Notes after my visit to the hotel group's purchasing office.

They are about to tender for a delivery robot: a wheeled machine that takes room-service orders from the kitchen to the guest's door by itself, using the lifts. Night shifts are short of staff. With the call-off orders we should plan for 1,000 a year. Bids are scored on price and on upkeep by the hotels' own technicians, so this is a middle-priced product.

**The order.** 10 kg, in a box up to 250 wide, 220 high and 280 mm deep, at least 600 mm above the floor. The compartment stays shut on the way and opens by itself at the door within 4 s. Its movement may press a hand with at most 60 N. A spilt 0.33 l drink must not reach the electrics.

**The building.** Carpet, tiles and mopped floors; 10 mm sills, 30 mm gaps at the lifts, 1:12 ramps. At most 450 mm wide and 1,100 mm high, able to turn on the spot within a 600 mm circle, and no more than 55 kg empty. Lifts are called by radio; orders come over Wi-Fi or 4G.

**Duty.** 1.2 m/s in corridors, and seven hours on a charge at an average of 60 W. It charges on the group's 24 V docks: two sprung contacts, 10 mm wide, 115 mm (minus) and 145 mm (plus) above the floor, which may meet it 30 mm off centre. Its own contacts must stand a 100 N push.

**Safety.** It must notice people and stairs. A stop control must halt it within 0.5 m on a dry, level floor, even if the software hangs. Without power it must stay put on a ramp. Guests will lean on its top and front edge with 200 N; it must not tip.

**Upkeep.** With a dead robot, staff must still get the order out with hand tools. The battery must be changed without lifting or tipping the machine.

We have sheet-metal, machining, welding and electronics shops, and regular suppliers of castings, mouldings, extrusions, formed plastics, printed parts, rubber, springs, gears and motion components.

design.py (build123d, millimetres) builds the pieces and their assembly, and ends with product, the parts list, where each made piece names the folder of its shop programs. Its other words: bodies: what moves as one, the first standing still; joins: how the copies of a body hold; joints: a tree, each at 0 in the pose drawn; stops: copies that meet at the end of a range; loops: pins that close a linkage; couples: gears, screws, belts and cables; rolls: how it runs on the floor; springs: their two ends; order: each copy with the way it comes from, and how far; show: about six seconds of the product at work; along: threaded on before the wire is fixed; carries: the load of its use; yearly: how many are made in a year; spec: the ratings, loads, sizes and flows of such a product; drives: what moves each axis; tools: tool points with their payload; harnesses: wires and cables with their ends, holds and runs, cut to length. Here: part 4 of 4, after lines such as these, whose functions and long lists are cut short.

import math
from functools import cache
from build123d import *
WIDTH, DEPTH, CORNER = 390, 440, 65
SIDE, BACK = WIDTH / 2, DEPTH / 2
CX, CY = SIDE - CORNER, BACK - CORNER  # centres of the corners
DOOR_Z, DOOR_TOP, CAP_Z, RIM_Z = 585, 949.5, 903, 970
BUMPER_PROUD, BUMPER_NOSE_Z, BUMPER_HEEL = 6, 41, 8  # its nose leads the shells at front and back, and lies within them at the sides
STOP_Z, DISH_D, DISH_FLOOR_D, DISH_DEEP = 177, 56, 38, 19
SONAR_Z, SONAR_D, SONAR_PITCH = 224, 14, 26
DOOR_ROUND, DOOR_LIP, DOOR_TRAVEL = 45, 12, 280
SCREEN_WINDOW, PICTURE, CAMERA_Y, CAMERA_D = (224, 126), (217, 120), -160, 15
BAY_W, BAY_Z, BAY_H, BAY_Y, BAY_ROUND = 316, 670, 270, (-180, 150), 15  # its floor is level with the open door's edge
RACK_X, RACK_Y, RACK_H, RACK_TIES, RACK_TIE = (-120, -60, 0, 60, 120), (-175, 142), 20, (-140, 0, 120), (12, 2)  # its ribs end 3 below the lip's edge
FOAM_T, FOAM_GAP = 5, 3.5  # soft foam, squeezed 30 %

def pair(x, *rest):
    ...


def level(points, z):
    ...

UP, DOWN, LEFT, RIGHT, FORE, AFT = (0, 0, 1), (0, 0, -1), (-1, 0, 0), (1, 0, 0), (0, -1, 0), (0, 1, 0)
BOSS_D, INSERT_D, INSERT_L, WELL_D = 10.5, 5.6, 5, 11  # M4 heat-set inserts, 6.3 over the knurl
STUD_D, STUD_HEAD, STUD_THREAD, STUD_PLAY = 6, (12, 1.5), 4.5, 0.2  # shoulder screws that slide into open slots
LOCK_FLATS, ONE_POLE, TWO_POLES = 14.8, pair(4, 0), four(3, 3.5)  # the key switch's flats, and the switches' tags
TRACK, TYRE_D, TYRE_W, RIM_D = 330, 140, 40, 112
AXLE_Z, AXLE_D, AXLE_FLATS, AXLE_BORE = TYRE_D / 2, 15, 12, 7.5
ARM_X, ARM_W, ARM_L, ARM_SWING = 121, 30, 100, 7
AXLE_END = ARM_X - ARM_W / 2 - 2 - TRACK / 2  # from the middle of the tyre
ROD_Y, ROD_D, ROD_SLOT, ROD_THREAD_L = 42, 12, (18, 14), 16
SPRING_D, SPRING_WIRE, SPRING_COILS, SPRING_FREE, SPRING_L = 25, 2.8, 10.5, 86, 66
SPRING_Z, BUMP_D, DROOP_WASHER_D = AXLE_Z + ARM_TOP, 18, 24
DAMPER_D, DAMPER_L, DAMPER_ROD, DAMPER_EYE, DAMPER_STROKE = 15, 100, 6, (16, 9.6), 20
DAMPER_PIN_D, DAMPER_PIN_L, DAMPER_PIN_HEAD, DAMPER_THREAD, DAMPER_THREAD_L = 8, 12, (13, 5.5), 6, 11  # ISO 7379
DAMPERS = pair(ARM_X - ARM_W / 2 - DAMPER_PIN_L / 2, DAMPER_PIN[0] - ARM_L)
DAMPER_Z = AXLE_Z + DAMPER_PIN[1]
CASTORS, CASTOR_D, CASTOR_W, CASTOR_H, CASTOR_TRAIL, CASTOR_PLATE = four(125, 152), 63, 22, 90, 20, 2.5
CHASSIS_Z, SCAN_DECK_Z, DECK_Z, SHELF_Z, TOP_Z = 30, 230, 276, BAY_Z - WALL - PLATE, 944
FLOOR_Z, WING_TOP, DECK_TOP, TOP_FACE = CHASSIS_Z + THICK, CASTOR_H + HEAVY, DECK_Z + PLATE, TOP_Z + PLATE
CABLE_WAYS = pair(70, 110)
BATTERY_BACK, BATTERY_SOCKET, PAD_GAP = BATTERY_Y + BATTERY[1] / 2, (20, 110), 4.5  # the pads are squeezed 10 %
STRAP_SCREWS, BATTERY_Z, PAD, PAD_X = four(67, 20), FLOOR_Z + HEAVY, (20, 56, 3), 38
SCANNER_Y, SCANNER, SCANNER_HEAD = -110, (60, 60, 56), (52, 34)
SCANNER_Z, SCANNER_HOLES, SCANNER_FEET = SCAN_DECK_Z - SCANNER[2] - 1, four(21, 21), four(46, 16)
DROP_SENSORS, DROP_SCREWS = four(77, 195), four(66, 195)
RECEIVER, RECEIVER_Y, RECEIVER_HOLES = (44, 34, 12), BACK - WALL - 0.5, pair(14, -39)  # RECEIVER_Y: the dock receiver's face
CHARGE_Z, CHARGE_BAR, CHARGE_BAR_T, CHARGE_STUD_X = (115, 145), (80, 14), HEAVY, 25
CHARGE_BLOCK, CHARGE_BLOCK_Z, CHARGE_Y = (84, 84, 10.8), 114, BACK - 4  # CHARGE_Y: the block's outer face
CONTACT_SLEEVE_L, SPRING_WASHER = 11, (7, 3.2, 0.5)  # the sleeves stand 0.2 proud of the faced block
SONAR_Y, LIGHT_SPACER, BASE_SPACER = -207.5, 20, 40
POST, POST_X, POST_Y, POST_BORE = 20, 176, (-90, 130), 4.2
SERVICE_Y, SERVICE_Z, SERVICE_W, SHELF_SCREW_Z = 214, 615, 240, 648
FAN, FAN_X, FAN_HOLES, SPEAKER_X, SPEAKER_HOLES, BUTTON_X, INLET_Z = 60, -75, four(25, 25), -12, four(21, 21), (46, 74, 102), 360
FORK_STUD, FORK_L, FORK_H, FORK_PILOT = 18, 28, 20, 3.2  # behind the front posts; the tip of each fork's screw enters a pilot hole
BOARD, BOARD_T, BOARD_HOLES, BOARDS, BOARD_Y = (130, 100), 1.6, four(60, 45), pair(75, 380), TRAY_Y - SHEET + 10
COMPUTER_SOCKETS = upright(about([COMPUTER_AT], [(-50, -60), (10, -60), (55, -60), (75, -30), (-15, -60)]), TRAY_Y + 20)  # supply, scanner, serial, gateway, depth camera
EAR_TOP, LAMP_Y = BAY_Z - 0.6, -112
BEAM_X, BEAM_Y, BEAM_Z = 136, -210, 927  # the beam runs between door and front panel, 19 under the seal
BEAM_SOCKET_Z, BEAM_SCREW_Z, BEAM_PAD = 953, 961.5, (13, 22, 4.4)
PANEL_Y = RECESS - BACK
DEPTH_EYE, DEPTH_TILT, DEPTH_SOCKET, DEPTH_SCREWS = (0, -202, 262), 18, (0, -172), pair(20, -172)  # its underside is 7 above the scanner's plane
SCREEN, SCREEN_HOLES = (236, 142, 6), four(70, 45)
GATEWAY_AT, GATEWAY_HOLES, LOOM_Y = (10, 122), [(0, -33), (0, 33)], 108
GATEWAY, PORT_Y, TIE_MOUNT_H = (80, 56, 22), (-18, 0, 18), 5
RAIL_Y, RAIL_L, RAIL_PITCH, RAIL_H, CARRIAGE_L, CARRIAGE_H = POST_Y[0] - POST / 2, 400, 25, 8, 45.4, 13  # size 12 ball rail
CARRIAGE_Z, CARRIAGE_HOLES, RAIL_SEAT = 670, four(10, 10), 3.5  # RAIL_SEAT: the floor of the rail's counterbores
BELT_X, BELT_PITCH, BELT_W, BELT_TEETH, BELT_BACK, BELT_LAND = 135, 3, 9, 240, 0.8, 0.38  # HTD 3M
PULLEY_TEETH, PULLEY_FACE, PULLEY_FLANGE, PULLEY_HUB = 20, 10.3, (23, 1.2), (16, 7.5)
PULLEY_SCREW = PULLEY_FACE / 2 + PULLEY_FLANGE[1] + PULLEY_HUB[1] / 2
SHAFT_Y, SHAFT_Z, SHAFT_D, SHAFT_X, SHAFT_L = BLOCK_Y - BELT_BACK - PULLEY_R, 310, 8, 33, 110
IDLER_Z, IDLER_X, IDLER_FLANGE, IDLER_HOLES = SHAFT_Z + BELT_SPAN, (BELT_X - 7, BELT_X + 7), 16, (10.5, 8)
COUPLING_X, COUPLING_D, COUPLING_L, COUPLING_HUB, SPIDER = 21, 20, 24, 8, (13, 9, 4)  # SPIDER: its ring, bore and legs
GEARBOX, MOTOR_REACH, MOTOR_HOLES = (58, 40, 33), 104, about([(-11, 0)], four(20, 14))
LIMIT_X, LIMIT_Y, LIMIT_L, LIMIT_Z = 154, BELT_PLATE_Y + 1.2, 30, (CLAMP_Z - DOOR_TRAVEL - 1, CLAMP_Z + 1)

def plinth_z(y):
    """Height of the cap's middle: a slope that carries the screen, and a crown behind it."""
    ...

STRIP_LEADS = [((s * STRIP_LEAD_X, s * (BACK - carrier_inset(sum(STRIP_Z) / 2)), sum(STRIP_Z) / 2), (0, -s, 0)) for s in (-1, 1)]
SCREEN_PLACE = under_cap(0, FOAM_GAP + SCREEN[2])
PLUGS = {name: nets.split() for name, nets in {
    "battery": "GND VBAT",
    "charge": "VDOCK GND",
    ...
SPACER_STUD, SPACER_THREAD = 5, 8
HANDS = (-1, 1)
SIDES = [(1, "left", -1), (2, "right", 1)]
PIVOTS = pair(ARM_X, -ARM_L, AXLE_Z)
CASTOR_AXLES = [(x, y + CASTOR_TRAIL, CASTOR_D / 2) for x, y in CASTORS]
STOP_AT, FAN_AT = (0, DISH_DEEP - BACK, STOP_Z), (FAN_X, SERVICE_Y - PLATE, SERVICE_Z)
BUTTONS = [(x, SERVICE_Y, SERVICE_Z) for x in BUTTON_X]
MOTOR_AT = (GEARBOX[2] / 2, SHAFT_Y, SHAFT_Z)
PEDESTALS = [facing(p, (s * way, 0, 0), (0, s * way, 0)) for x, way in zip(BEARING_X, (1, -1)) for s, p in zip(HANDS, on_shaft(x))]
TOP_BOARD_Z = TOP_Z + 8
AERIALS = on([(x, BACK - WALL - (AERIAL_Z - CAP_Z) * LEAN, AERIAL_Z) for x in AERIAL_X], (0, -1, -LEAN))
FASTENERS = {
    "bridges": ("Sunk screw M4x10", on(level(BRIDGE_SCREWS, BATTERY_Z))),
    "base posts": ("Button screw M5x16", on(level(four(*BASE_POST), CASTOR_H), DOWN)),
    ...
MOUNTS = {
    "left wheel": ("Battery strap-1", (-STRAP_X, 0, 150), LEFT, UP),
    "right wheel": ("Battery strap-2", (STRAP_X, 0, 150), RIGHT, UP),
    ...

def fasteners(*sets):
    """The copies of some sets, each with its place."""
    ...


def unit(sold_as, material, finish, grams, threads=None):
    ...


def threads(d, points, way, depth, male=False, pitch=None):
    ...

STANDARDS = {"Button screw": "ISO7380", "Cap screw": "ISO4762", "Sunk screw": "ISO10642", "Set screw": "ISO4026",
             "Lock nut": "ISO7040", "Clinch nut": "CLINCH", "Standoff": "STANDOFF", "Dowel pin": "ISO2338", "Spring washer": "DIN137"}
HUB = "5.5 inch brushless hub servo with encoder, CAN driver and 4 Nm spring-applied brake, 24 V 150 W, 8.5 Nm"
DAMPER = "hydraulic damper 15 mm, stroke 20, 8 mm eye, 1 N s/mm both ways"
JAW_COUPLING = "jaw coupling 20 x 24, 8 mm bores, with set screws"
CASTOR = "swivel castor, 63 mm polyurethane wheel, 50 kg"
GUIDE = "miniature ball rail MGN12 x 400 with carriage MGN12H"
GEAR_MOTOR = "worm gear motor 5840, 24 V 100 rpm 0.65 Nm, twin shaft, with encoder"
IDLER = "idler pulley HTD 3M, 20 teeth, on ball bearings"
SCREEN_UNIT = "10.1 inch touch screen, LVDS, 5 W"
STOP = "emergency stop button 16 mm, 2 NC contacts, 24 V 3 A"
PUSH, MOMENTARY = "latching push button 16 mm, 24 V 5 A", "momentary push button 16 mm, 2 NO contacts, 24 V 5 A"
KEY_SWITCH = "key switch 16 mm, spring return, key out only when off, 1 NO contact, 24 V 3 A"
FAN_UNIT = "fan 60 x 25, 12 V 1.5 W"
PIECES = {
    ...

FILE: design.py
    "Hub bearing": unit(HUB, "steel", "steel", 18),
    "Tyre": unit(HUB, "rubber", "black rubber", 260),
    "Castor plate": unit(CASTOR, "steel", "zinc steel", 100),
    "Castor fork": unit(CASTOR, "steel", "zinc steel", 140),
    "Castor wheel": unit(CASTOR, "PA6", "dark grey plastic", 60),
    "Damper body": unit(DAMPER, "steel", "black paint", 65, threads(6, [(0, 0, 0)], DOWN, 12)),
    "Damper rod": unit(DAMPER, "steel", "chrome", 28),
    "Damper pin": unit("shoulder screw ISO 7379 8 x 12, M6", "steel", "blackened steel", 12, threads(DAMPER_THREAD, [(0, 0, 0)], DOWN, DAMPER_THREAD_L, True)),
    "Panel stud": unit("flat-headed shoulder screw 6 x 2.1, M4, head 12", "steel", "zinc steel", 2, threads(4, [(0, 0, 0)], DOWN, STUD_THREAD, True)),
    "Bush": unit("flanged plain bush 10 x 12 x 10, PTFE-lined", "bronze", "bronze", 4),
    "Bump sleeve": unit("polyurethane spring tube 18 x 12", "rubber", "#c8782a plastic", 8),
    "Droop washer": unit("large washer ISO 7093 M8", "steel", "zinc steel", 6),
    "Contact sleeve": unit("spacer sleeve 4.5 x 3.2 x 11", "brass", "nickel", 0.7),  # the terminal is clamped through metal, not through the block
    "Stop sleeve": unit("spacer sleeve 5 x 3.2 x 7", "steel", "zinc steel", 0.6),
    "Spring seat": {"bought": "ISO7089 M12"},
    "Circlip": {"bought": "DIN6799 8"},
    "Battery": unit("lithium-ion battery pack 24 V 20 Ah with protection board, 20 A fuse, thermistor and pull strap", "ABS", "#24508f plastic", 4000),
    "Scanner": unit("laser scanner 270 degrees 25 m, Ethernet, 12 V 3 W", "aluminium", "black plastic", 300, threads(3, level(SCANNER_HOLES, 0), UP, 6)),
    "Drop sensor": unit("infrared drop sensor, open collector, 5 V", "ABS", "black plastic", 5),
    "Depth camera": unit("time-of-flight depth camera 100 x 65 degrees, 0.1 to 4 m, USB, 5 V 1.5 W", "aluminium", "black plastic", 40,
                         threads(3, [Vector(x, y, DECK_Z) - Vector(DEPTH_EYE) for x, y in DEPTH_SCREWS], DOWN, 6)),
    "Dock receiver": unit("infrared docking receiver, three eyes, serial output, 5 V", "ABS", "#15171c plastic", 12),
    "Drag chain": unit("antistatic drag chain with lug", "stainless steel", "stainless steel", 2),
    "Switch strip": unit("ribbon switch strip 10 x 2, 24 V", "rubber", "black rubber", 20),
    "Sonar": unit("ultrasonic ranging module 40 kHz, 5 V", "ABS", "#25272b plastic", 14),
    "Stop switch": unit(STOP, "PA6", "light grey plastic", 14, threads(16, [(0, 0, 0)], DOWN, 10, True, 1)),
    "Stop button": unit(STOP, "PA6", "#b3182a plastic", 6),
    "Panel switch": unit(PUSH, "stainless steel", "stainless steel", 16, threads(16, [(0, 0, 0)], DOWN, 15, True, 1)),
    "Panel button": unit(PUSH, "stainless steel", "stainless steel", 2),
    "Release switch": unit(MOMENTARY, "stainless steel", "stainless steel", 16, threads(16, [(0, 0, 0)], DOWN, 15, True, 1)),
    "Release button": unit(MOMENTARY, "stainless steel", "stainless steel", 2),
    "Door switch": unit(KEY_SWITCH, "zinc", "chrome", 18, threads(16, [(0, 0, 0)], DOWN, 15, True, 1)),
    "Lock barrel": unit(KEY_SWITCH, "zinc", "chrome", 11),
    "Gusset": unit("die-cast corner bracket 28 x 28 for 20 mm section", "aluminium", "aluminium", 14),
    "Deck grommet": unit("rubber grommet for a 40 mm hole", "rubber", "black rubber", 5),
    "Tray grommet": unit("rubber grommet for a 30 mm hole", "rubber", "black rubber", 3),
    "Computer": unit("fanless navigation computer, 12 V 20 W", "aluminium", "dark grey paint", 1200),
    "Fan frame": unit(FAN_UNIT, "PBT", "black plastic", 40),
    "Fan rotor": unit(FAN_UNIT, "PBT", "black plastic", 20),
    "Speaker": unit("loudspeaker 50 mm, 4 ohm 3 W", "steel", "blackened steel", 110),
    "Screen frame": unit(SCREEN_UNIT, "aluminium", "black paint", 430, threads(3, level(SCREEN_HOLES, 0), UP, 4)),
    "Screen glass": unit(SCREEN_UNIT, "glass", "#58b4f5 plastic", 70),
    "Screen computer": unit("Android board with amplifier, 12 V 5 W", "FR4", "green plastic", 110),
    "Camera": unit("USB camera module 32 x 32, 5 V 1 W", "FR4", "black plastic", 15),
    "Gateway": unit("4G, Wi-Fi and lift radio gateway, 12 V 3 W", "aluminium", "dark grey paint", 150),
    "Aerial": unit("self-adhesive film aerial with coaxial lead and SMA plug", "PET", "black plastic", 4),  # one each for 4G, Wi-Fi and the lift radio, drawn alike
    "Bay lamp": unit("LED cabinet lamp 12 V 1 W", "PC", "white plastic", 12),
    "Beam sensor": unit("through-beam light barrier head, NPN, 12 V", "ABS", "black plastic", 8, threads(3, [(0, 0, 0)], FORE, 6)),  # sender left, receiver right
    "Rail": unit(GUIDE, "steel", "steel", 260),
    "Carriage": unit(GUIDE, "steel", "steel", 54, threads(3, level(CARRIAGE_HOLES, CARRIAGE_H), DOWN, 3.5)),
    "Door motor": unit(GEAR_MOTOR, "steel", "zinc steel", 390, threads(4, level(MOTOR_HOLES, 0), DOWN, 6)),
    "Motor shaft": unit(GEAR_MOTOR, "steel", "steel", 25),
    "Coupling": unit(JAW_COUPLING, "aluminium", "aluminium", 7, threads(4, [(SHAFT_D / 2, 0, COUPLING_HUB / 2)], RIGHT, 6)),
    "Coupling spider": unit(JAW_COUPLING, "TPU", "#c0281e plastic", 1),
    "Outer ring": {"bought": "BEARING 608"},
    "Inner ring": {"bought": "BEARING 608"},
    "Pulley": unit("timing pulley HTD 3M, 20 teeth, 8 mm bore", "aluminium", "aluminium", 12, threads(4, [(SHAFT_D / 2, 0, -PULLEY_SCREW)], RIGHT, 4)),
    "Idler": unit(IDLER, "aluminium", "aluminium", 9),
    "Idler sleeve": unit(IDLER, "steel", "steel", 5),
    "Belt": unit("timing belt HTD 720-3M-9", "rubber", "black rubber", 16),
    "Belt clamp": unit("toothed clamp plate for belt HTD 3M-9", "aluminium", "aluminium", 6),
    "Limit sensor": unit("inductive sensor M8, 2 mm range, NPN, 12 V", "brass", "nickel", 12, threads(8, [(0, 0, 0)], UP, LIMIT_L, True, 1)),
    "Flange screw M4x25": unit("flanged button head screw M4 x 25", "steel", "zinc steel", 3, threads(4, [(0, 0, 0)], DOWN, 25, True)),
    "Tie mount": unit("self-adhesive cable tie mount 19 x 19", "PA6", "white plastic", 0.7),
    "Thin nut M8": {"bought": "ISO4035 M8x1"},
    "Panel nut M16": unit("panel nut M16 x 1", "brass", "nickel", 3, threads(16, [(0, 0, 0)], UP, 3, pitch=1)),
    **{f"Slot nut M{d}": unit(f"slot nut M{d} with sprung ball, for a 6 mm slot", "steel", "zinc steel", 4, threads(d, [(0, 0, 1)], DOWN, 4.5)) for d in (3, 5)},
    **{f"Spacer M{d}x{length}": unit(f"hexagon spacer M{d} x {length}, male and female", "brass", "brass", grams,
                                     threads(d, [(0, 0, 0)], DOWN, SPACER_STUD, True) + threads(d, [(0, 0, length)], DOWN, SPACER_THREAD))
       for d, length, grams in ((3, LIGHT_SPACER, 4), (4, BASE_SPACER, 18))},
    "Insert M3": {"bought": "INSERT M3x4"},
    "Insert M4": unit("heat-set insert M4, 5 long, 6.3 over the knurl, for a 5.6 hole", "brass", "brass", 0.5, threads(4, [(0, 0, 0)], DOWN, INSERT_L)),
    **{name: {"bought": name.replace(kind, standard)} for name, _ in FASTENERS.values() for kind, standard in STANDARDS.items() if name.startswith(kind)},
}


# ---- What moves
def each(name, count=2):
    return [f"{name}-{k + 1}" for k in range(count)]


def numbered(k, *names):
    return [f"{name}-{k}" for name in names]


def hinge(name, base, at, axis, **more):
    return {"name": name, "type": "hinge", "on": base, "moves": name, "at": list(at), "axis": list(axis), **more}


def slide(name, at, axis, travel):
    return {"name": name, "type": "slide", "on": "frame", "moves": name, "at": list(at), "axis": list(axis), "range": [0, travel]}


CORNERS = list(enumerate(("front left", "front right", "rear left", "rear right"), 1))
BODIES = {
    "frame": ["Chassis-1"],
    "door": ["Door-1", *[c for name in ("Door bracket", "Carriage block", "Belt plate", "Carriage", "Belt clamp") for c in each(name)],
             *fasteners("door inserts", "door", "door brackets", "carriages", "belt clamps", "left clamp nuts", "right clamp nuts")],
    "door shaft": ["Motor shaft-1", *each("Coupling", 4), *each("Coupling spider"), *each("Door shaft"), *each("Inner ring", 4), *each("Pulley"), *fasteners("couplings", "pulleys")],
    **{f"{side} idler": [f"Idler-{k}"] for k, side, _ in SIDES},
    **{f"{side} arm": [*numbered(k, "Suspension arm", "Axle cap", "Hub stator"), f"Bush-{2 * k - 1}", f"Bush-{2 * k}", *fasteners(f"{side} axle", f"{side} damper pin")] for k, side, _ in SIDES},
    **{f"{side} damper": [f"Damper rod-{k}"] for k, side, _ in SIDES},
    **{f"{side} wheel": [*numbered(k, "Hub rotor", "Tyre"), f"Hub bearing-{2 * k - 1}", f"Hub bearing-{2 * k}"] for k, side, _ in SIDES},
    **{f"{corner} swivel": [f"Castor fork-{k}"] for k, corner in CORNERS},
    **{f"{corner} castor": [f"Castor wheel-{k}"] for k, corner in CORNERS},
    "fan": ["Fan rotor-1"], "stop button": ["Stop button-1"], "power button": ["Panel button-1"], "release button": ["Release button-1"], "door key": ["Lock barrel-1"],
}
JOINTS = [
    slide("door", (POST_X, RAIL_Y, CARRIAGE_Z), DOWN, DOOR_TRAVEL),
    hinge("door shaft", "frame", MOTOR_AT, LEFT),
    *[hinge(f"{side} idler", "frame", (s * BELT_X, SHAFT_Y, IDLER_Z), LEFT) for _, side, s in SIDES],
    *[hinge(f"{side} arm", "frame", PIVOTS[k - 1], RIGHT, range=[-ARM_SWING, ARM_SWING]) for k, side, _ in SIDES],
    *[{**slide(f"{side} damper", (*DAMPERS[k - 1], DAMPER_Z), UP, 0), "range": [-DAMPER_STROKE / 2, DAMPER_STROKE / 2]} for k, side, _ in SIDES],
    *[hinge(f"{side} wheel", f"{side} arm", (s * TRACK / 2, 0, AXLE_Z), RIGHT) for _, side, s in SIDES],
    *[hinge(f"{corner} swivel", "frame", (*CASTORS[k - 1], CASTOR_H), UP) for k, corner in CORNERS],
    *[hinge(f"{corner} castor", f"{corner} swivel", CASTOR_AXLES[k - 1], RIGHT) for k, corner in CORNERS],
    hinge("fan", "frame", FAN_AT, AFT),
    slide("stop button", STOP_AT, AFT, 4),  # it latches, and is turned to let go
    slide("power button", BUTTONS[0], FORE, 2.5),
    slide("release button", BUTTONS[1], FORE, 2.5),
    hinge("door key", "frame", BUTTONS[2], FORE, range=[0, 45]),
]
PRESSED_IN = {"collar inserts": "Collar-1", "panel inserts": "Front panel-1", "door inserts": "Door-1", "left inserts": "Side panel-1", "right inserts": "Side panel-2",
              "cap inserts": "Cap-1", "base inserts": "Base front-1", "light inserts": "Base front-1",
              "tray standoffs": "Electronics tray-1", "top standoffs": "Top frame-1", "top nuts": "Top frame-1", "shelf nuts": "Shelf-1", "charging nuts": "Charging bracket-1",
              "gusset nuts": "Body deck-1", "deck nuts": "Body deck-1", "computer nuts": "Electronics tray-1", "tray nuts": "Electronics tray-1", "dowels": "Castor bridge-1",
              **{f"{side} {key} nuts": f"{host}-{k}" for k, side, _ in SIDES for key, host in (("clevis", "Clevis"), ("clamp", "Belt plate"))},
              **{f"cheek {k} nuts": f"Idler bracket-{k}" for k in range(1, 5)}}
MOUNT_COPIES = dict(zip(MOUNTS, each("Tie mount", len(MOUNTS))))
JOINS = [
    *[[MOUNT_COPIES[name], host, "glue"] for name, (host, *_) in MOUNTS.items()],
    *[[copy, host, "press"] for key, host in PRESSED_IN.items() for copy in fasteners(key)],
    *[[copy, f"Castor bridge-{1 + (place.position.Y > 0)}", "press"] for copy, place in fasteners("castor nuts").items()],
    *[[f"Bush-{k}", f"Suspension arm-{(k + 1) // 2}", "press"] for k in range(1, 5)],
    *[[*numbered(k, "Outer ring", "Bearing block"), "press"] for k in range(1, 5)],
    *[[copy, shaft, "glue"] for copy, shaft in zip(each("Inner ring", 4), 2 * each("Door shaft"))],  # it sets once the blocks are screwed down
    *[[*numbered(k, "Bump sleeve", "Spring rod"), "press"] for k in (1, 2)],
    *[[copy, host, "glue"] for copy, host in (("Left diffuser-1", "Base front-1"), ("Right diffuser-1", "Base front-1"), ("Camera window-1", "Cap-1"),
                                              *[(copy, "Skirt-1") for copy in each("Bumper") + each("Switch strip")], *[(copy, "Cap-1") for copy in each("Aerial", 3)],
                                              *zip(each("Battery pad"), each("Battery strap")),
                                              ("Battery pad-3", "Charging bracket-1"), ("Screen gasket-1", "Screen frame-1"), ("Door seal-1", "Front panel-1"),
                                              ("Bay gasket-1", "Front panel-1"), ("Lamp window-1", "Bay liner-1"), ("Bay rack-1", "Bay liner-1"))],
]


# ---- Order of assembly
def put(names, way, travel, **more):
    return {"put": [names] if isinstance(names, str) else list(names), "from": list(way), "travel": travel, **more}


def lead(names, *moves, **more):
    return {"put": [names] if isinstance(names, str) else list(names), "path": [list(move) for move in moves], **more}


def fix(*sets, travel=30, **more):
    """The steps that fit some sets of fasteners, each along its own axis."""
    ways = {}
    for copy, place in fasteners(*sets).items():
        ways.setdefault(tuple(round(v, 4) for v in place.z_axis.direction), []).append(copy)
    return [put(names, way, travel, **more) for way, names in ways.items()]


def fix_inside(key, travel, *moves, **more):
    """Screws that are brought in round corners: the moves are those of the right-hand ones."""
    sides = [{copy: place for copy, place in fasteners(key).items() if s * place.position.X > 0} for s in HANDS]
    return [lead(side, next(iter(side.values())).z_axis.direction * travel, *[(s * x, y, z) for x, y, z in moves], **more) for s, side in zip(HANDS, sides)]


def from_outboard(name):
    return [put(f"{name}-{k}", (s, 0, 0), 40) for k, _, s in SIDES]


def stick(*hosts):
    return [put(MOUNT_COPIES[name], way, 12) for name, (host, _, way, _) in MOUNTS.items() if host in hosts]


def group(name, *steps):
    return {"group": name, "steps": list(steps)}


def with_nuts(copy, name, *moves):
    """A sheet piece gets its clinch nuts at the press, and is then fitted."""
    return [group(name, put(copy, UP, 10), *fix(f"{name} nuts")), lead(f"@{name}", *moves)]


def with_bearing(k):
    """A bearing block gets its bearing at the press, and is slid onto its shaft."""
    place = PEDESTALS[k - 1]
    return [group(f"pedestal {k}", put(f"Bearing block-{k}", UP, 10), put(numbered(k, "Outer ring", "Inner ring"), place.z_axis.direction, 15)),
            put(f"@pedestal {k}", (math.copysign(1, place.position.X), 0, 0), 90)]


def suspension(k, side, s):
    return [group(f"{side} drive", put(f"Suspension arm-{k}", UP, 30), put(f"Bush-{2 * k - 1}", LEFT, 15), put(f"Bush-{2 * k}", RIGHT, 15),
                  put([f"Hub stator-{k}", *BODIES[f"{side} wheel"]], DOWN, 100), put(f"Axle cap-{k}", DOWN, 70), *fix(f"{side} axle"),
                  put(numbered(k, "Damper body", "Damper rod"), (-s, 0, 0), 20), *fix(f"{side} damper pin")),
            lead(f"@{side} drive", (0, 0, -0.1), (0, 0, -22.2), (s * 100, 0, 0)),
            put(f"Pivot pin-{k}", (s, 0, 0), 60), put(f"Circlip-{k}", DOWN, 16)]


SCREEN_UP = tuple(SCREEN_PLACE.z_axis.direction)
ORDER = [
    {"put": ["Chassis-1"]},
    *[step for k, s in enumerate(HANDS, 1) for step in (
        group(f"bridge {k}", put(f"Castor bridge-{k}", UP, 10), put([copy for copy, place in fasteners("castor nuts", "dowels").items() if s * place.position.Y > 0], UP, 30)),
        put(f"@bridge {k}", UP, 70))],
    *fix("bridges"), *stick("Castor bridge-1"),
    put(each("Base post", 4), UP, 30), *fix("base posts"), put(fasteners("base slot nuts", "guard slot nuts"), UP, 120),
    *[step for k, side, _ in SIDES for step in with_nuts(f"Clevis-{k}", f"{side} clevis", (0, 0, -4), (0, 50, 0))], *fix("clevises"),
    *[step for side in SIDES for step in suspension(*side)],
    *[put(numbered(k, "Castor plate", "Castor fork", "Castor wheel"), DOWN, 70) for k, _ in CORNERS], *fix("castors"),
    put(each("Drop sensor", 4), UP, 30), put("Drag chain-1", DOWN, 10), *fix("drop sensors", "drag chain"),
    put("Battery tray-1", UP, 80),
    *[step for k, side, _ in SIDES for step in (group(f"{side} strap", put(f"Battery strap-{k}", UP, 10), put(f"Battery pad-{k}", DOWN, 20)), put(f"@{side} strap", UP, 200))],
    *fix("battery"), *stick(*each("Battery strap")),
    put(each("Spring"), UP, 30),
    group("scanner deck", put("Scanner deck-1", UP, 10), *stick("Scanner deck-1"), put(each("Deck grommet"), UP, 15), put(each("Pillar", 4), UP, 10), *fix("pillars"),
          put(each("Spring rod"), DOWN, 10), *fix("spring rods"), put(each("Spring spacer"), DOWN, 200), put(each("Spring seat"), DOWN, 130), put(each("Bump sleeve"), DOWN, 130),
          put("Dock receiver-1", DOWN, 20), *fix("dock receiver")),
    group("scanner", put("Scanner bracket-1", UP, 10), put("Scanner-1", UP, 70), *fix("scanner")),
    put("@scanner deck", UP, 200), *fix("scanner deck", "dampers"), put(each("Droop washer"), DOWN, 30), *fix("droop"),
    lead("@scanner", (0, 0, -40), (0, -140, 0)), *fix("scanner bracket"), *from_outboard("Side rail"), *fix("side rails"),
    group("door drive", put("Motor bracket-1", UP, 10), put(["Door motor-1", "Motor shaft-1"], LEFT, 30), *fix("motor"),
          *[put([*numbered(k, "Coupling", "Coupling spider"), f"Coupling-{k + 2}"], (s, 0, 0), 40) for k, _, s in SIDES],
          *from_outboard("Door shaft"), *fix("couplings"), *[step for k in (3, 4, 1, 2) for step in with_bearing(k)], *from_outboard("Pulley"), *fix("pulleys")),
    group("tray", put("Electronics tray-1", UP, 10), *fix("tray standoffs", "computer nuts", "tray nuts"), *stick("Electronics tray-1"), put("Tray grommet-1", AFT, 15),
          put(["Power board-1", "Control board-1", "Computer-1"], AFT, 30), *fix("boards", "computer")),
    group("shelf", put("Shelf-1", UP, 10), *fix("shelf nuts"), *stick("Shelf-1"),
          put(["Fan frame-1", "Fan rotor-1"], FORE, 40), put("Speaker-1", FORE, 40), *fix("fan", "speaker", travel=40),
          *[put(numbered(1, *names), AFT, 40) for names in (("Panel switch", "Panel button"), ("Release switch", "Release button"), ("Door switch", "Lock barrel"))], *fix("buttons", travel=40),
          *[step for k in range(1, 5) for step in with_nuts(f"Idler bracket-{k}", f"cheek {k}", (0, 0, -40))], *fix("idler brackets")),
    group("collar", put("Collar-1", UP, 10), *fix("collar inserts")),
    group("tower", put("Body deck-1", UP, 10), *fix("gusset nuts", "deck nuts"), put(["Deck grommet-3", "Deck grommet-4"], UP, 15), put(each("Body post", 4), UP, 30), *fix("body posts"),
          put(fasteners("body slot nuts", "rail slot nuts"), UP, 670), put(each("Gusset", 4), UP, 670), *fix("gussets"), *stick("Body post-4", "Body deck-1"),
          put(each("Panel fork", 6), AFT, 20), *fix("forks"), put("Depth camera-1", DOWN, 20), *fix("depth camera")),
    put("@collar", UP, 50), put("@tower", UP, 40), *fix("body deck", "collar"),
    *[put(numbered(k, "Rail", "Carriage"), FORE, 40) for k in (1, 2)], *fix("rails"), put(each("Stop sleeve", 4), FORE, 20), put(each("Door stop", 4), FORE, 20), *fix("door stops"),
    put("@door drive", UP, 60), *fix("motor bracket", "bearing blocks"),
    put("@tray", UP, 670), *fix("tray foot"), put("@shelf", UP, 400), *fix_inside("shelf", 14, (0, -30, -25), (70, 0, 0)), *fix("tray head"),
    put(each("Limit tab"), LEFT, 20), *fix("limit tabs"), put(each("Limit sensor"), AFT, 40), *fix("limit switches"),
    *[step for k, side, _ in SIDES for step in with_nuts(f"Belt plate-{k}", f"{side} clamp", (0, -40, 0))], put(each("Carriage block"), FORE, 40), *fix("carriages"),
    *[put(numbered(k, "Idler sleeve", "Idler"), FORE, 40) for k in (1, 2)],
    {"put": each("Belt"), "in_place": "wound"},  # each endless belt is looped over its pulley and its loose idler
    *fix("idlers"), *fix("idler nuts", travel=10),
    *[lead(f"Belt clamp-{k}", (0, -4, 0), (-40 * s, 0, 0)) for k, _, s in SIDES], *fix("belt clamps"),
    group("screen", put("Screen bracket-1", UP, 10), put(["Screen frame-1", "Screen glass-1"], SCREEN_UP, 20), *fix("screen"), put("Screen gasket-1", SCREEN_UP, 10)),
    group("top frame", put("Top frame-1", UP, 10), *fix("top standoffs", "top nuts"), *stick("Top frame-1")), put("@top frame", UP, 30), *fix("top frame"),
    put(["Screen computer-1", "Camera-1", "Gateway-1", "Bay lamp-1"], UP, 30), *fix("top boards", "gateway and lamp"), put("@screen", UP, 50), *fix("screen bracket", travel=10),
    group("front panel", put("Front panel-1", FORE, 10), *fix("panel inserts"), put("Bay gasket-1", AFT, 20), put(["Door seal-1", *each("Beam sensor")], FORE, 20), *fix("beam sensors")),
    put("@front panel", FORE, 100), *fix("front panel"), *fix("panel foot", travel=420),
    group("door", put("Door-1", FORE, 10), *fix("door inserts"), put(each("Door bracket"), AFT, 70), *fix("door")), put("@door", FORE, 120), *fix("door brackets"),
    group("cap", put("Cap-1", UP, 10), *fix("cap inserts"), put("Camera window-1", [-v for v in SCREEN_UP], 20), put(each("Aerial", 3), FORE, 20)), put("@cap", UP, 110), *fix_inside("cap", 70, (40, 0, 0)),
    *[step for k, side, s in SIDES for step in (group(f"{side} panel", put(f"Side panel-{k}", UP, 10), *fix(f"{side} inserts"), *fix(f"{side} studs")),
                                                lead(f"@{side} panel", (0, FORK_STUD, 0), (s * 30, 0, 0)))],
    *fix("side panels"), group("liner", put("Bay liner-1", UP, 10), put("Lamp window-1", UP, 10), lead("Bay rack-1", (0, 0, 10), (0, -350, 0))), put("@liner", AFT, 400), *fix("liner"),
    group("skirt", put("Skirt-1", UP, 10), *[put(f"{name}-{k}", way, 150) for name in ("Switch strip", "Bumper") for k, way in ((1, FORE), (2, AFT))]), put("@skirt", DOWN, 90), *fix("skirt"),
    lead("Battery-1", (0, 107, 0), (0, 0, 10), (0, 220, 0)),
    group("contacts", put("Charging block-1", AFT, 10), put(each("Charging bar"), AFT, 10), put(each("Contact sleeve", 4), FORE, 20), *fix("charging washers"), *fix("charging bars")),
    group("keeper", put("Charging bracket-1", UP, 10), *fix("charging nuts"), put("Battery pad-3", FORE, 10), put("@contacts", AFT, 30), *fix("charging block")),
    lead("@keeper", (0, FOAM_T - PAD_GAP, 0), (0, 0, 10), (0, 150, 0)), *fix_inside("charging bracket", 135, (0, 80, 0)),
    group("base front", put("Base front-1", FORE, 10), *fix("base inserts", "light inserts"), put(["Left diffuser-1", "Right diffuser-1"], AFT, 220), *fix("base spacers", "light spacers"),
          put([*each("Light board"), "Sonar-1"], AFT, 220), *fix("lights and sonar"), put(["Stop switch-1", "Stop button-1"], FORE, 50), *fix("stop", travel=40)),
    put("@base front", FORE, 230), *fix_inside("base front", 180, (60, 0, 0)), put("Base rear-1", AFT, 230), *fix("base rear", travel=70),
    put("Rear shell-1", AFT, 100), *fix("rear shell", travel=80),
]


# ---- Wiring
# Rails:  VBAT      battery, 24 V, fused 20 A in the pack and on the board; charged from the bars through 7.5 A, a switch, a shunt and two diodes.
#                   The controller reads the bars' voltage, the current and the pack's thermistor, and ends the charge
#         VDRIVE    behind the 30 A relay, and read back: VLEFT and VRIGHT fused 10 A, VDOOR fused 2 A; a diode returns what the wheels generate
#         VSTOPPED  on the relay's rest contact, fused 0.75 A: the release button lifts the brakes, and the key switch runs the door down, both past the controller
#                   and only while they are held; a limiter on the control board, which needs no software, holds the key's line, VOPEN, to 0.35 A.
#                   The button's second contact, FREED, tells the controller, which does not drive while it is closed
#         +24V      behind a 3 A fuse and the power button: both converters; +24V_STOP, fused 0.75 A: the relay's coil and both brakes
#         +12V_PC   converter, 3 A: the computer and its depth camera, 1.8 A
#         +12V      converter, 3 A. +12V_UNITS, fused 2 A: screen, gateway and scanner; +12V_AUX, 0.5 A: lamps and sensors; +12V_FAN, 0.5 A;
#                   5 V, 0.5 A and 3.3 V are made from it on the control board
# Loads:  hub servos, each with its own driver and encoder, 7 A rated; it takes 9 A at most, so peak torque comes only at a crawl; commanded over CAN;
#         their brakes, 0.2 A each, close without current: "Left wheel" and "Right wheel"
#         door motor 0.6 A, held to 0.53 A upward and 0.35 A downward, its encoder and two limit sensors: DRV8870 and inputs of the control board, "Door";
#         its worm holds the door, and the controller reverses it when the light barrier is broken or the encoder shows it slowing
#         stop button: one contact feeds the relay's coil and the brakes, and so cuts all three drives at once and brakes the wheels; the other tells
#         the controller: "Front", with sonar and lights; the controller closes the coil's other end by ENABLE, and that of the brakes by LIFT:
#         it lifts them only once both servos report torque, and works the door with the brakes on
#         front drop sensors and switch strip, the scanner's supply: "Floor"; those at the back, dock receiver and the pack's thermistor: "Rear"
#         depth camera, which sees the floor from 0.2 m ahead: "Depth camera"; fan, power and release buttons and the key switch: "Service"
#         screen, gateway, bay lamp, light barrier and speaker: "Mast"
def plug(board, ref, **more):
    return {"board": board, "ref": ref, **more}


def end(copy, by, at, out, **more):
    return {"on": copy, "by": by, "at": list(at), "out": list(out), **more}


def ties(bundle, *names):
    """Cable ties on their mounts, round a bundle so many mm across."""
    return {name: {"tie": MOUNT_COPIES[name], "at": list(Vector(foot) + Vector(way) * (TIE_MOUNT_H + bundle / 2)), "along": list(along)}
            for name, (_, foot, way, along) in MOUNTS.items() if name in names}


def colour(net, k):
    return "black" if net == "GND" else "red" if net[0] in "+V" else ("white", "yellow", "green", "blue", "orange", "violet", "grey")[k % 7]


def wires(name, *branches, source="board"):
    """The pins of a plug in turn, shared out as (end, count, size, amps)."""
    targets = [(to, size, amps) for to, count, size, amps in branches for _ in range(count)]
    return [[net, f"{source}.{k + 1}", f"{to}.{[t[0] for t in targets[:k + 1]].count(to)}", f"{size} {colour(net, k)}", amps]
            for k, (net, (to, size, amps)) in enumerate(zip(PLUGS[name], targets))]


def run(*via, cover=None):
    via = [list(v) if isinstance(v, tuple) else v for v in via]
    return {"via": via, "cover": cover} if cover else via


def riser(side, dx, dy):
    """Up through both grommets of a cable way."""
    x, y = CABLE_WAYS[side]
    return [(x + dx, y + dy, SCAN_DECK_Z), (x + dx, y + dy, DECK_TOP + 3)]


def patch(name, after, a, b, via, kind, d, holds=None):
    return {"name": name, "after": after, "ends": {"a": a, "b": b}, "holds": holds or {}, "runs": [run("a", *via, "b")], "cables": [{"kind": kind, "d": d, "from": "a", "to": "b"}]}


def wheel_lead(k, side, s, *onward):
    return {"name": f"{side.title()} wheel", "after": "@tray",
            "ends": {"board": plug(POWER, f"J{k + 2}", keyed=f"label {side}"), "hub": end(f"Hub stator-{k}", "lead", (s * (TRACK / 2 + AXLE_END), 0, AXLE_Z), (-s, 0, 0))},
            "holds": ties(7, f"{side} wheel", *onward),
            "runs": [run("hub", 125, (s * 78, 0, 68), (s * 64, 0, 100), f"{side} wheel", *onward, "board", cover="braid")],
            "wires": wires(f"{side} wheel", ("hub", 1, "AWG24 silicone", 0.2), ("hub", 2, "AWG16 silicone", 7), ("hub", 3, "AWG24 silicone", 0.2))}


def strip_lead(k, name, inline, *via):
    net = ("BUMP", "BUMP_REAR")[k - 1]
    return {"name": name, "after": "@skirt", "ends": {"strip": end(f"Switch strip-{k}", "lead", *STRIP_LEADS[k - 1]), "plug": {**inline, "fitted_in_place": True}},
            "runs": [run("strip", *via, "plug")], "wires": [[net, "strip.1", "plug.1", "AWG26 yellow", 0.1], ["GND", "strip.2", "plug.2", "AWG26 black", 0.1]]}


def aerial_lead(k, name, *via):
    port = (GATEWAY_AT[0] - GATEWAY[0] / 2 - 2, *GATEWAY_SOCKETS[k - 1][1:])
    return patch(f"{name} aerial", "@screen", end("Gateway-1", "SMA", port, LEFT, keyed=f"label {name}"),
                 end(f"Aerial-{k}", "lead", (AERIALS[k - 1] * Pos(0, 0, 3)).position, FORE), via, "coax 1.37", 1.4)


POWER, CONTROL, ETHERNET = "Power board-1", "Control board-1", ("Cat6 slim patch cable", 3.8)
GATEWAY_SOCKETS = [(GATEWAY_AT[0] + GATEWAY[0] / 2, GATEWAY_AT[1] + y, TOP_FACE + GATEWAY[2] / 2) for y in PORT_Y]
SCANNER_BACK, STOP_TAGS_Y, SERVICE_TAGS_Y = SCANNER_Y + SCANNER[1] / 2, STOP_AT[1] + 30, SERVICE_Y - 33
INLINE, REAR_INLINE = [{"by": "JST SM 2", "at": at, "row": RIGHT} for at in ([0, -168, BATTERY_Z + 8], [64, 196, 125])]
PACK_SOCKETS = pair(BATTERY_SOCKET[0], BATTERY_BACK + 3, BATTERY_Z + BATTERY_SOCKET[1])
HARNESSES = [
    {"name": "Battery", "after": "Battery-1",
     "ends": {"board": plug(POWER, "J1"), "pack": end("Battery-1", "XT60", PACK_SOCKETS[0], AFT, row=RIGHT)},
     "runs": [run("pack", 300, (-32, 150, 165), *riser(0, 7, 5), (-54, 98, 332), "board")],
     "wires": wires("battery", ("pack", 2, "AWG12 silicone", 16))},
    {"name": "Charge", "after": "@keeper",
     "ends": {"board": plug(POWER, "J2"), **{bar: end(f"Button screw M3x16-{k}", "ring M3", (-CHARGE_STUD_X, CHARGE_Y - CONTACT_SLEEVE_L, z), LEFT, row=FORE)
                                             for bar, k, z in zip(("minus", "plus"), (1, 3), CHARGE_Z)}},
     "holds": ties(4.5, "charge"),
     "runs": [run("minus", 150, (-70, 196, 135), (-76, 192, 205), "charge"), run("plus", 115, (-58, 196, 160), (-70, 192, 205), "charge"),
              run("charge", 255, *riser(0, -4, 9), (-34, 105, 345), "board", cover="braid")],
     "wires": wires("charge", ("plus", 1, "AWG18", 5), ("minus", 1, "AWG18", 5))},
    wheel_lead(*SIDES[0], 320, (-66, 22, 192), (-76, 85, 203), *riser(0, -8, -3), (-102, 88, 330)),
    wheel_lead(*SIDES[1], 185, (66, 25, 190), (60, 88, 212), "crossing", 235, (-48, 100, 213), *riser(0, 3, -8), (-80, 85, 328)),
    {"name": "Front", "after": "@tray",
     "ends": {"board": plug(CONTROL, "J2"), "left": plug("Light board-1", "J1"), "right": plug("Light board-2", "J1"),
              "stop": end("Stop switch-1", "spade 2.8", (0, STOP_TAGS_Y, STOP_Z), AFT, pins={str(k): [x, STOP_TAGS_Y, STOP_Z + z] for k, (x, z) in enumerate(TWO_POLES, 1)}),
              "sonar": end("Sonar-1", "JST PH 4", (0, SONAR_Y + 7, SONAR_Z - 4.5), AFT, row=RIGHT)},
     "holds": {**ties(3, "front 1"), **ties(6.5, "front 2", "front 3", "front 4")},
     "runs": [run("left", 160, (-118, -178, 140), (-90, -160, 170), "front 1", 102, "front 2"),
              run("stop", 145, (5, -148, 160), (22, -152, 150), (24, -158, 200), "front 2"), run("sonar", 120, (-8, -180, 205), (8, -168, 200), "front 2"),
              run("right", 190, (120, -176, 140), (100, -135, 180), "front 3"),
              run("front 2", 100, (78, -138, 220), "front 3", 140, "front 4", 236, (79, 97, 216), *riser(1, 0, 0), (60, 85, 328), "board", cover="braid")],
     "wires": wires("front", ("stop", 4, "AWG24", 0.1), ("sonar", 4, "AWG26", 0.1), ("left", 2, "AWG24", 0.1), ("right", 2, "AWG24", 0.1))},
    strip_lead(1, "Bumper", {**INLINE, "out": FORE, "mates": "Floor.strip"}, 80, (-40, -197, 46), (-12, -197, 50)),
    strip_lead(2, "Rear bumper", {**REAR_INLINE, "out": DOWN, "mates": "Rear.strip"}, 85, (60, 195, 60)),
    {"name": "Rear", "after": "Battery-1",
     "ends": {"board": plug(CONTROL, "J7"), **{side: end(f"Drop sensor-{k + 2}", "lead", (*DROP_SENSORS[k + 1], FLOOR_Z + 14), UP) for k, side, _ in SIDES},
              "dock": end("Dock receiver-1", "JST PH 3", (RECEIVER[0] / 2, RECEIVER_Y - 18, SCAN_DECK_Z - 7), RIGHT, row=AFT),
              "pack": end("Battery-1", "JST XH 2", PACK_SOCKETS[1], AFT, row=RIGHT), "strip": {**REAR_INLINE, "out": UP, "mates": "Rear bumper.plug"}},
     "holds": {**ties(3, "rear 1"), **ties(5.5, "rear 2")},
     "runs": [run("left", 255, (-84, 192, 110), (-88, 170, 180), (-50, 150, 215), "rear 1", 115, (40, 165, 219), (60, 188, 217), "rear 2"),
              run("right", 200, (82, 196, 120), (80, 192, 200), "rear 2"), run("strip", 115, (70, 194, 200), "rear 2"), run("dock", 80, (60, 196, 222), "rear 2"),
              run("pack", 160, (35, 150, 158), (62, 184, 195), "rear 2"), run("rear 2", 235, *riser(1, 5, 9), (105, 90, 332), "board", cover="braid")],
     "wires": wires("rear", ("left", 3, "AWG26", 0.1), ("right", 3, "AWG26", 0.1), ("dock", 3, "AWG26", 0.1), ("strip", 2, "AWG26", 0.1), ("pack", 2, "AWG26", 0.1))},
    {"name": "Floor", "after": "@skirt",
     "ends": {"board": plug(CONTROL, "J3"), **{side: end(f"Drop sensor-{k}", "lead", (*DROP_SENSORS[k - 1], FLOOR_Z + 14), UP) for k, side, _ in SIDES},
              "supply": end("Scanner-1", "lead", (18, SCANNER_BACK, 216), AFT), "strip": {**INLINE, "out": AFT, "mates": "Bumper.plug"}},
     "holds": ties(5.5, "nose", "floor 1", "floor 2"),
     "runs": [*[run(side, 135, (s * 52, -192, 68), (s * 14, -152, 55), "nose") for _, side, s in SIDES], run("strip", 44, "nose"), run("supply", 132, (45, -20, 218), "floor 2"),
              run("nose", 228, (14, -94, 65), (48, -98, 120), (68, -80, 200), "floor 1", 82, "floor 2", 245, (74, 82, 214), *riser(1, 6, -9), (88, 80, 326), "board", cover="braid")],
     "wires": wires("floor", ("left", 3, "AWG26", 0.1), ("right", 3, "AWG26", 0.1), ("supply", 2, "AWG24", 0.3), ("strip", 2, "AWG26", 0.1))},

    patch("Scanner data", "@tray", end("Scanner-1", "lead", (0, SCANNER_BACK, 216), AFT), end("Computer-1", "RJ45", COMPUTER_SOCKETS[1], DOWN, row=RIGHT),
          (110, "scanner", 435, (45, 95, 210), *riser(1, -8, 4), (25, 95, 400)), *ETHERNET, ties(4, "scanner")),
    patch("Depth camera", "@tray", end("Depth camera-1", "JST GH 4", (*DEPTH_SOCKET, DECK_TOP + 1), UP, row=RIGHT), end("Computer-1", "USB-C", COMPUTER_SOCKETS[4], DOWN, row=RIGHT),
          (145, (-25, -174, 305), (-80, -168, 292), "depth 1", 225, (-86, -50, 290), (-72, -5, 335), "depth 2", 105, (-48, 12, 452)), "USB cable", 3, ties(3, "depth 1", "depth 2")),
    {"name": "Link", "after": "@tray", "ends": {"board": plug(POWER, "J5"), "control": plug(CONTROL, "J1")},
     "runs": [run("board", 75, (0, BOARD_Y + 36, BOARDS[0][1]), "control")], "wires": wires("link", ("control", 4, "AWG22", 1.8), ("control", 2, "AWG24", 0.5), ("control", 10, "AWG24", 0.2))},
    {"name": "Computer supply", "after": "@tray", "ends": {"board": plug(POWER, "J6"), "pc": end("Computer-1", "pluggable 5.08 2", COMPUTER_SOCKETS[0], DOWN, row=RIGHT)},
     "runs": [run("board", 105, (-72, 58, 445), "pc")], "wires": wires("computer", ("pc", 2, "AWG18", 1.7))},
    {"name": "Serial", "after": "@tray", "ends": {"board": plug(CONTROL, "J5"), "pc": end("Computer-1", "pluggable 3.81 3", COMPUTER_SOCKETS[2], DOWN, row=RIGHT)},
     "runs": [run("board", 100, (30, 52, 445), "pc", cover="twisted")], "wires": wires("serial", ("pc", 3, "AWG24", 0.1))},
    {"name": "Door", "after": "Belt clamp-2",
     "ends": {"board": plug(CONTROL, "J4"), "motor": end("Door motor-1", "JST PH 6", (0, SHAFT_Y + 18, SHAFT_Z + 98), AFT, row=RIGHT),
              **{name: end(f"Limit sensor-{k + 1}", "lead", (LIMIT_X, LIMIT_Y + LIMIT_L, LIMIT_Z[k]), AFT) for k, name in enumerate(("lower", "upper"))}},
     "holds": {**ties(6, "door 1"), **ties(3, "door 2")},
     "runs": [run("board", 160, (105, 52, 448), (105, 25, 470), (105, -2, 468), "door 1", cover="braid"), run("upper", 130, (140, -25, 600), "door 2", 218, (142, -4, 430), (124, -6, 388), "door 1"),
              run("door 1", 150, (125, -25, 345), "lower"), run("door 1", 195, (85, -15, 380), (15, -65, 400), "motor", cover="braid")],
     "wires": wires("door", ("motor", 2, "AWG24", 0.6), ("motor", 4, "AWG26", 0.1), ("lower", 3, "AWG24", 0.1), ("upper", 3, "AWG24", 0.1))},
    {"name": "Service", "after": "@shelf",
     "ends": {"board": plug(POWER, "J7"), "fan": end("Fan frame-1", "lead", (FAN_X - FAN / 2, FAN_AT[1] - 20, SERVICE_Z + 16), LEFT),
              **{name: end(switch, "spade 2.8", (x, SERVICE_TAGS_Y, SERVICE_Z), FORE, pins={str(k): [x + u, SERVICE_TAGS_Y, SERVICE_Z + v] for k, (u, v) in enumerate(tags, 1)})
                 for x, (name, switch, tags) in zip(BUTTON_X, (("power", "Panel switch-1", ONE_POLE), ("release", "Release switch-1", TWO_POLES), ("door", "Door switch-1", ONE_POLE)))}},
     "holds": ties(6, "service 1", "service 2", "service 3", "service 4"),
     "runs": [run("board", 122, (-126, 48, 445), "service 1", 180, (-138, 30, 620), "service 2", 110, (-122, 132, 653), "service 3", 82, "service 4", cover="braid"),
              run("fan", 112, (-122, 168, 640), "service 3"), run("service 4", 80, (40, 142, 630), "power"), run("service 4", 105, (62, 138, 632), "release"),
              run("service 4", 135, (88, 136, 634), "door")],
     "wires": wires("service", ("power", 2, "AWG22", 2), ("fan", 2, "AWG24", 0.2), ("release", 4, "AWG24", 0.5), ("door", 2, "AWG24", 0.4))},
    {"name": "Mast", "after": "@front panel",
     "ends": {"board": plug(CONTROL, "J6"), "pc": end("Computer-1", "RJ45", COMPUTER_SOCKETS[3], RIGHT, row=UP), "net": end("Gateway-1", "RJ45", GATEWAY_SOCKETS[2], RIGHT, row=AFT),
              "supply": end("Gateway-1", "pluggable 3.81 2", GATEWAY_SOCKETS[1], RIGHT, row=AFT), "screen": end("Screen computer-1", "JST XH 4", (60, -10, TOP_BOARD_Z + 5), RIGHT, row=AFT),
              "lamp": end("Bay lamp-1", "lead", (12, LAMP_Y + 12, TOP_FACE + 5), (1, 1, 0)), "voice": end("Speaker-1", "spade 2.8", (SPEAKER_X + 28, FAN_AT[1] - 14, SERVICE_Z), RIGHT, row=UP, pitch=10),
              **{side: end(f"Beam sensor-{k}", f"JST GH {k + 1}", (s * BEAM_X, PANEL_Y + BEAM_PAD[2] + 1, BEAM_SOCKET_Z), AFT, row=RIGHT) for k, side, s in SIDES}},
     "holds": {**ties(8.5, "mast 1", "mast 2", "mast 3", "mast 4"), **ties(6, "top 1", "top 2", "gateway"), **ties(4, "network"), **ties(3, "top 3", "speaker")},
     "runs": [run("board", 135, (155, 85, 405), "mast 1", 142, "mast 2", 142, "mast 3", 142, "mast 4", 145, (172, 100, 948), "top 1", cover="braid"),
              run("pc", 62, "network", 165, (152, 45, 535), (168, 98, 552), "mast 2"),
              run("voice", 130, (36, 192, 638), (72, 156, 652), "speaker", 178, (145, 110, 616), (162, 102, 565), "mast 2"),
              run("mast 4", 116, (166, 111, 950), "gateway", 60, "net"), run("gateway", 72, "supply"),
              run("top 1", 120, (120, -5, 957), "screen"), run("top 1", 116, "top 2", 165, (160, -120, 953), (120, -160, 953), "right"), run("top 2", 145, (100, -98, 955), (40, -90, 953), "lamp"),
              run("top 2", 260, (105, -92, 953), (0, -86, 952), "top 3", 165, (-162, -115, 953), (-122, -160, 953), "left")],
     "wires": [*wires("mast", ("screen", 2, "AWG22", 1), ("supply", 2, "AWG24", 0.3), ("lamp", 2, "AWG24", 0.1), ("left", 2, "AWG26", 0.1), ("right", 3, "AWG26", 0.1)),
               ["SPK+", "screen.3", "voice.1", "AWG24 brown", 0.8], ["SPK-", "screen.4", "voice.2", "AWG24 blue", 0.8]],
     "cables": [{"kind": ETHERNET[0], "d": ETHERNET[1], "from": "pc", "to": "net"}]},
    patch("Screen data", "@screen", end("Gateway-1", "RJ45", GATEWAY_SOCKETS[0], RIGHT, row=AFT), end("Screen computer-1", "RJ45", (60, 18, TOP_BOARD_Z + 8), RIGHT, row=AFT),
          (140, (120, 62, 959)), *ETHERNET),
    aerial_lead(1, "4G", 175, (-105, 118, 956), (-122, 165, 956)),
    aerial_lead(2, "Wi-Fi", 185, (-88, 140, 958), (-60, 182, 960), (-12, 192, 962)),
    aerial_lead(3, "Lift radio", 240, (-70, 154, 962), (-30, 172, 964), (75, 178, 962)),
    patch("Screen ribbon", "@screen", end("Screen computer-1", "FFC 40", (-60, 0, TOP_BOARD_Z + 5), LEFT, row=AFT),
          end("Screen frame-1", "FFC 40", (SCREEN_PLACE * Pos(-100, 0, -3)).position, LEFT, row=list(SCREEN_PLACE.y_axis.direction)), (100, (-110, 0, 955), (-124, 0, 965)), "FFC 40-way 0.5 pitch", 0.3),
    patch("Camera", "@screen", end("Screen computer-1", "JST GH 4", (-60, -24, TOP_BOARD_Z + 5), LEFT, row=AFT), end("Camera-1", "JST GH 4", (-16, CAMERA_Y + 3, TOP_BOARD_Z + 4), LEFT, row=AFT),
          (130, (-94, -48, 958), (-82, -92, 960), "camera", 75, (-56, -153, 956)), "USB cable", 3, ties(3, "camera")),
]

product = {
    "name": "Hotel delivery robot",
    "yearly": 1000,
    "pieces": PIECES,
    "bodies": BODIES,
    "joins": JOINS,
    "joints": JOINTS,
    "stops": [{"joint": "door", "at": 0, "between": ["Carriage-2", "Door stop-4"]},
              {"joint": "door", "at": DOOR_TRAVEL, "between": ["Carriage-2", "Door stop-2"]},
              *[{"joint": f"{side} arm", "at": at, "between": numbered(k, "Suspension arm", stop)}
                for k, side, _ in SIDES for at, stop in ((ARM_SWING, "Bump sleeve"), (-ARM_SWING, "Droop washer"))]],
    "couples": [{"follows": "door shaft", "drive": "door", "ratio": 360 / (PULLEY_TEETH * BELT_PITCH), "between": ["Pulley-2", "Belt clamp-2"], "belt": "Belt-2"},
                *[{"follows": f"{side} idler", "drive": "door shaft", "between": numbered(k, "Idler", "Pulley"), "belt": f"Belt-{k}"} for k, side, _ in SIDES]],
    "loops": [{"between": [f"{side} damper", f"{side} arm"], "type": "slot", "at": [*DAMPERS[k - 1], DAMPER_Z], "axis": list(RIGHT), "along": list(AFT)} for k, side, _ in SIDES],
    "springs": [{"copy": f"Spring-{k}", "from": [f"{side} arm", [s * ARM_X, ROD_Y, SPRING_Z]], "to": ["frame", [s * ARM_X, ROD_Y, SPRING_Z + SPRING_L]]} for k, side, s in SIDES],
    "rolls": {"along": list(FORE), "wheels": [*[[f"{side} wheel", f"Tyre-{k}"] for k, side, _ in SIDES], *[[f"{corner} castor", f"Castor wheel-{k}"] for k, corner in CORNERS]]},
    # 1.2 m/s in corridors, 0.9 m/s down ramps; it crosses sills forward at 0.5 m/s, turns on the spot, and reverses at 0.15 m/s
    "drives": [*[{"joint": f"{side} wheel", "by": numbered(k, "Hub stator", "Hub rotor"), "rated": 8.5, "peak": 25.5, "speed": 984, "brake": True} for k, side, _ in SIDES],
               # the motor is rated for 68 N at 0.6 A and idles at 0.1 to 0.2 A; its bridge allows 58 N, which less the door's 13 N closes it with 45 N;
               # downward it allows 26 to 34 N, and 47 at most with the door's weight
               {"joint": "door", "by": ["Door motor-1", "Motor shaft-1"], "rated": 58, "peak": 58, "speed": 100, "brake": True}],
    "tools": [{"on": "Bay rack-1", "at": [0, sum(BAY_Y) / 2, BAY_Z + RACK_H], "payload_kg": 10}],
    "carries": [{"on": ["Bay liner-1"], "newtons": 100}],
    "harnesses": HARNESSES,
    "order": ORDER,
    "show": [{"light": True, "seconds": 0.5}, {"move": {"roll": 600, "left arm": 0, "right arm": 0, "fan": 3600}, "seconds": 2},
             {"move": {"door": DOOR_TRAVEL}, "seconds": 2.8}, {"move": {"door": 0}, "seconds": 2.8}],
    "spec": {"size": [WIDTH, DEPTH + 2 * BUMPER_PROUD, 995], "grams": 45000,  # the mass is an estimate
             "volts": 24, "watts": 60, "run_hours": 7,
             "loads": [{"on": "Door-1", "newtons": 200, "way": list(DOWN), "at": [0, -BACK, DOOR_TOP]},  # a guest leans on door or cap, or presses a charging bar
                       {"on": "Cap-1", "newtons": 200, "way": list(DOWN), "at": [0, CY, plinth_z(CY)]},
                       {"on": "Charging bar-2", "newtons": 100, "way": list(FORE), "at": [0, CHARGE_Y + CHARGE_BAR_T, CHARGE_Z[1]]}]},
}
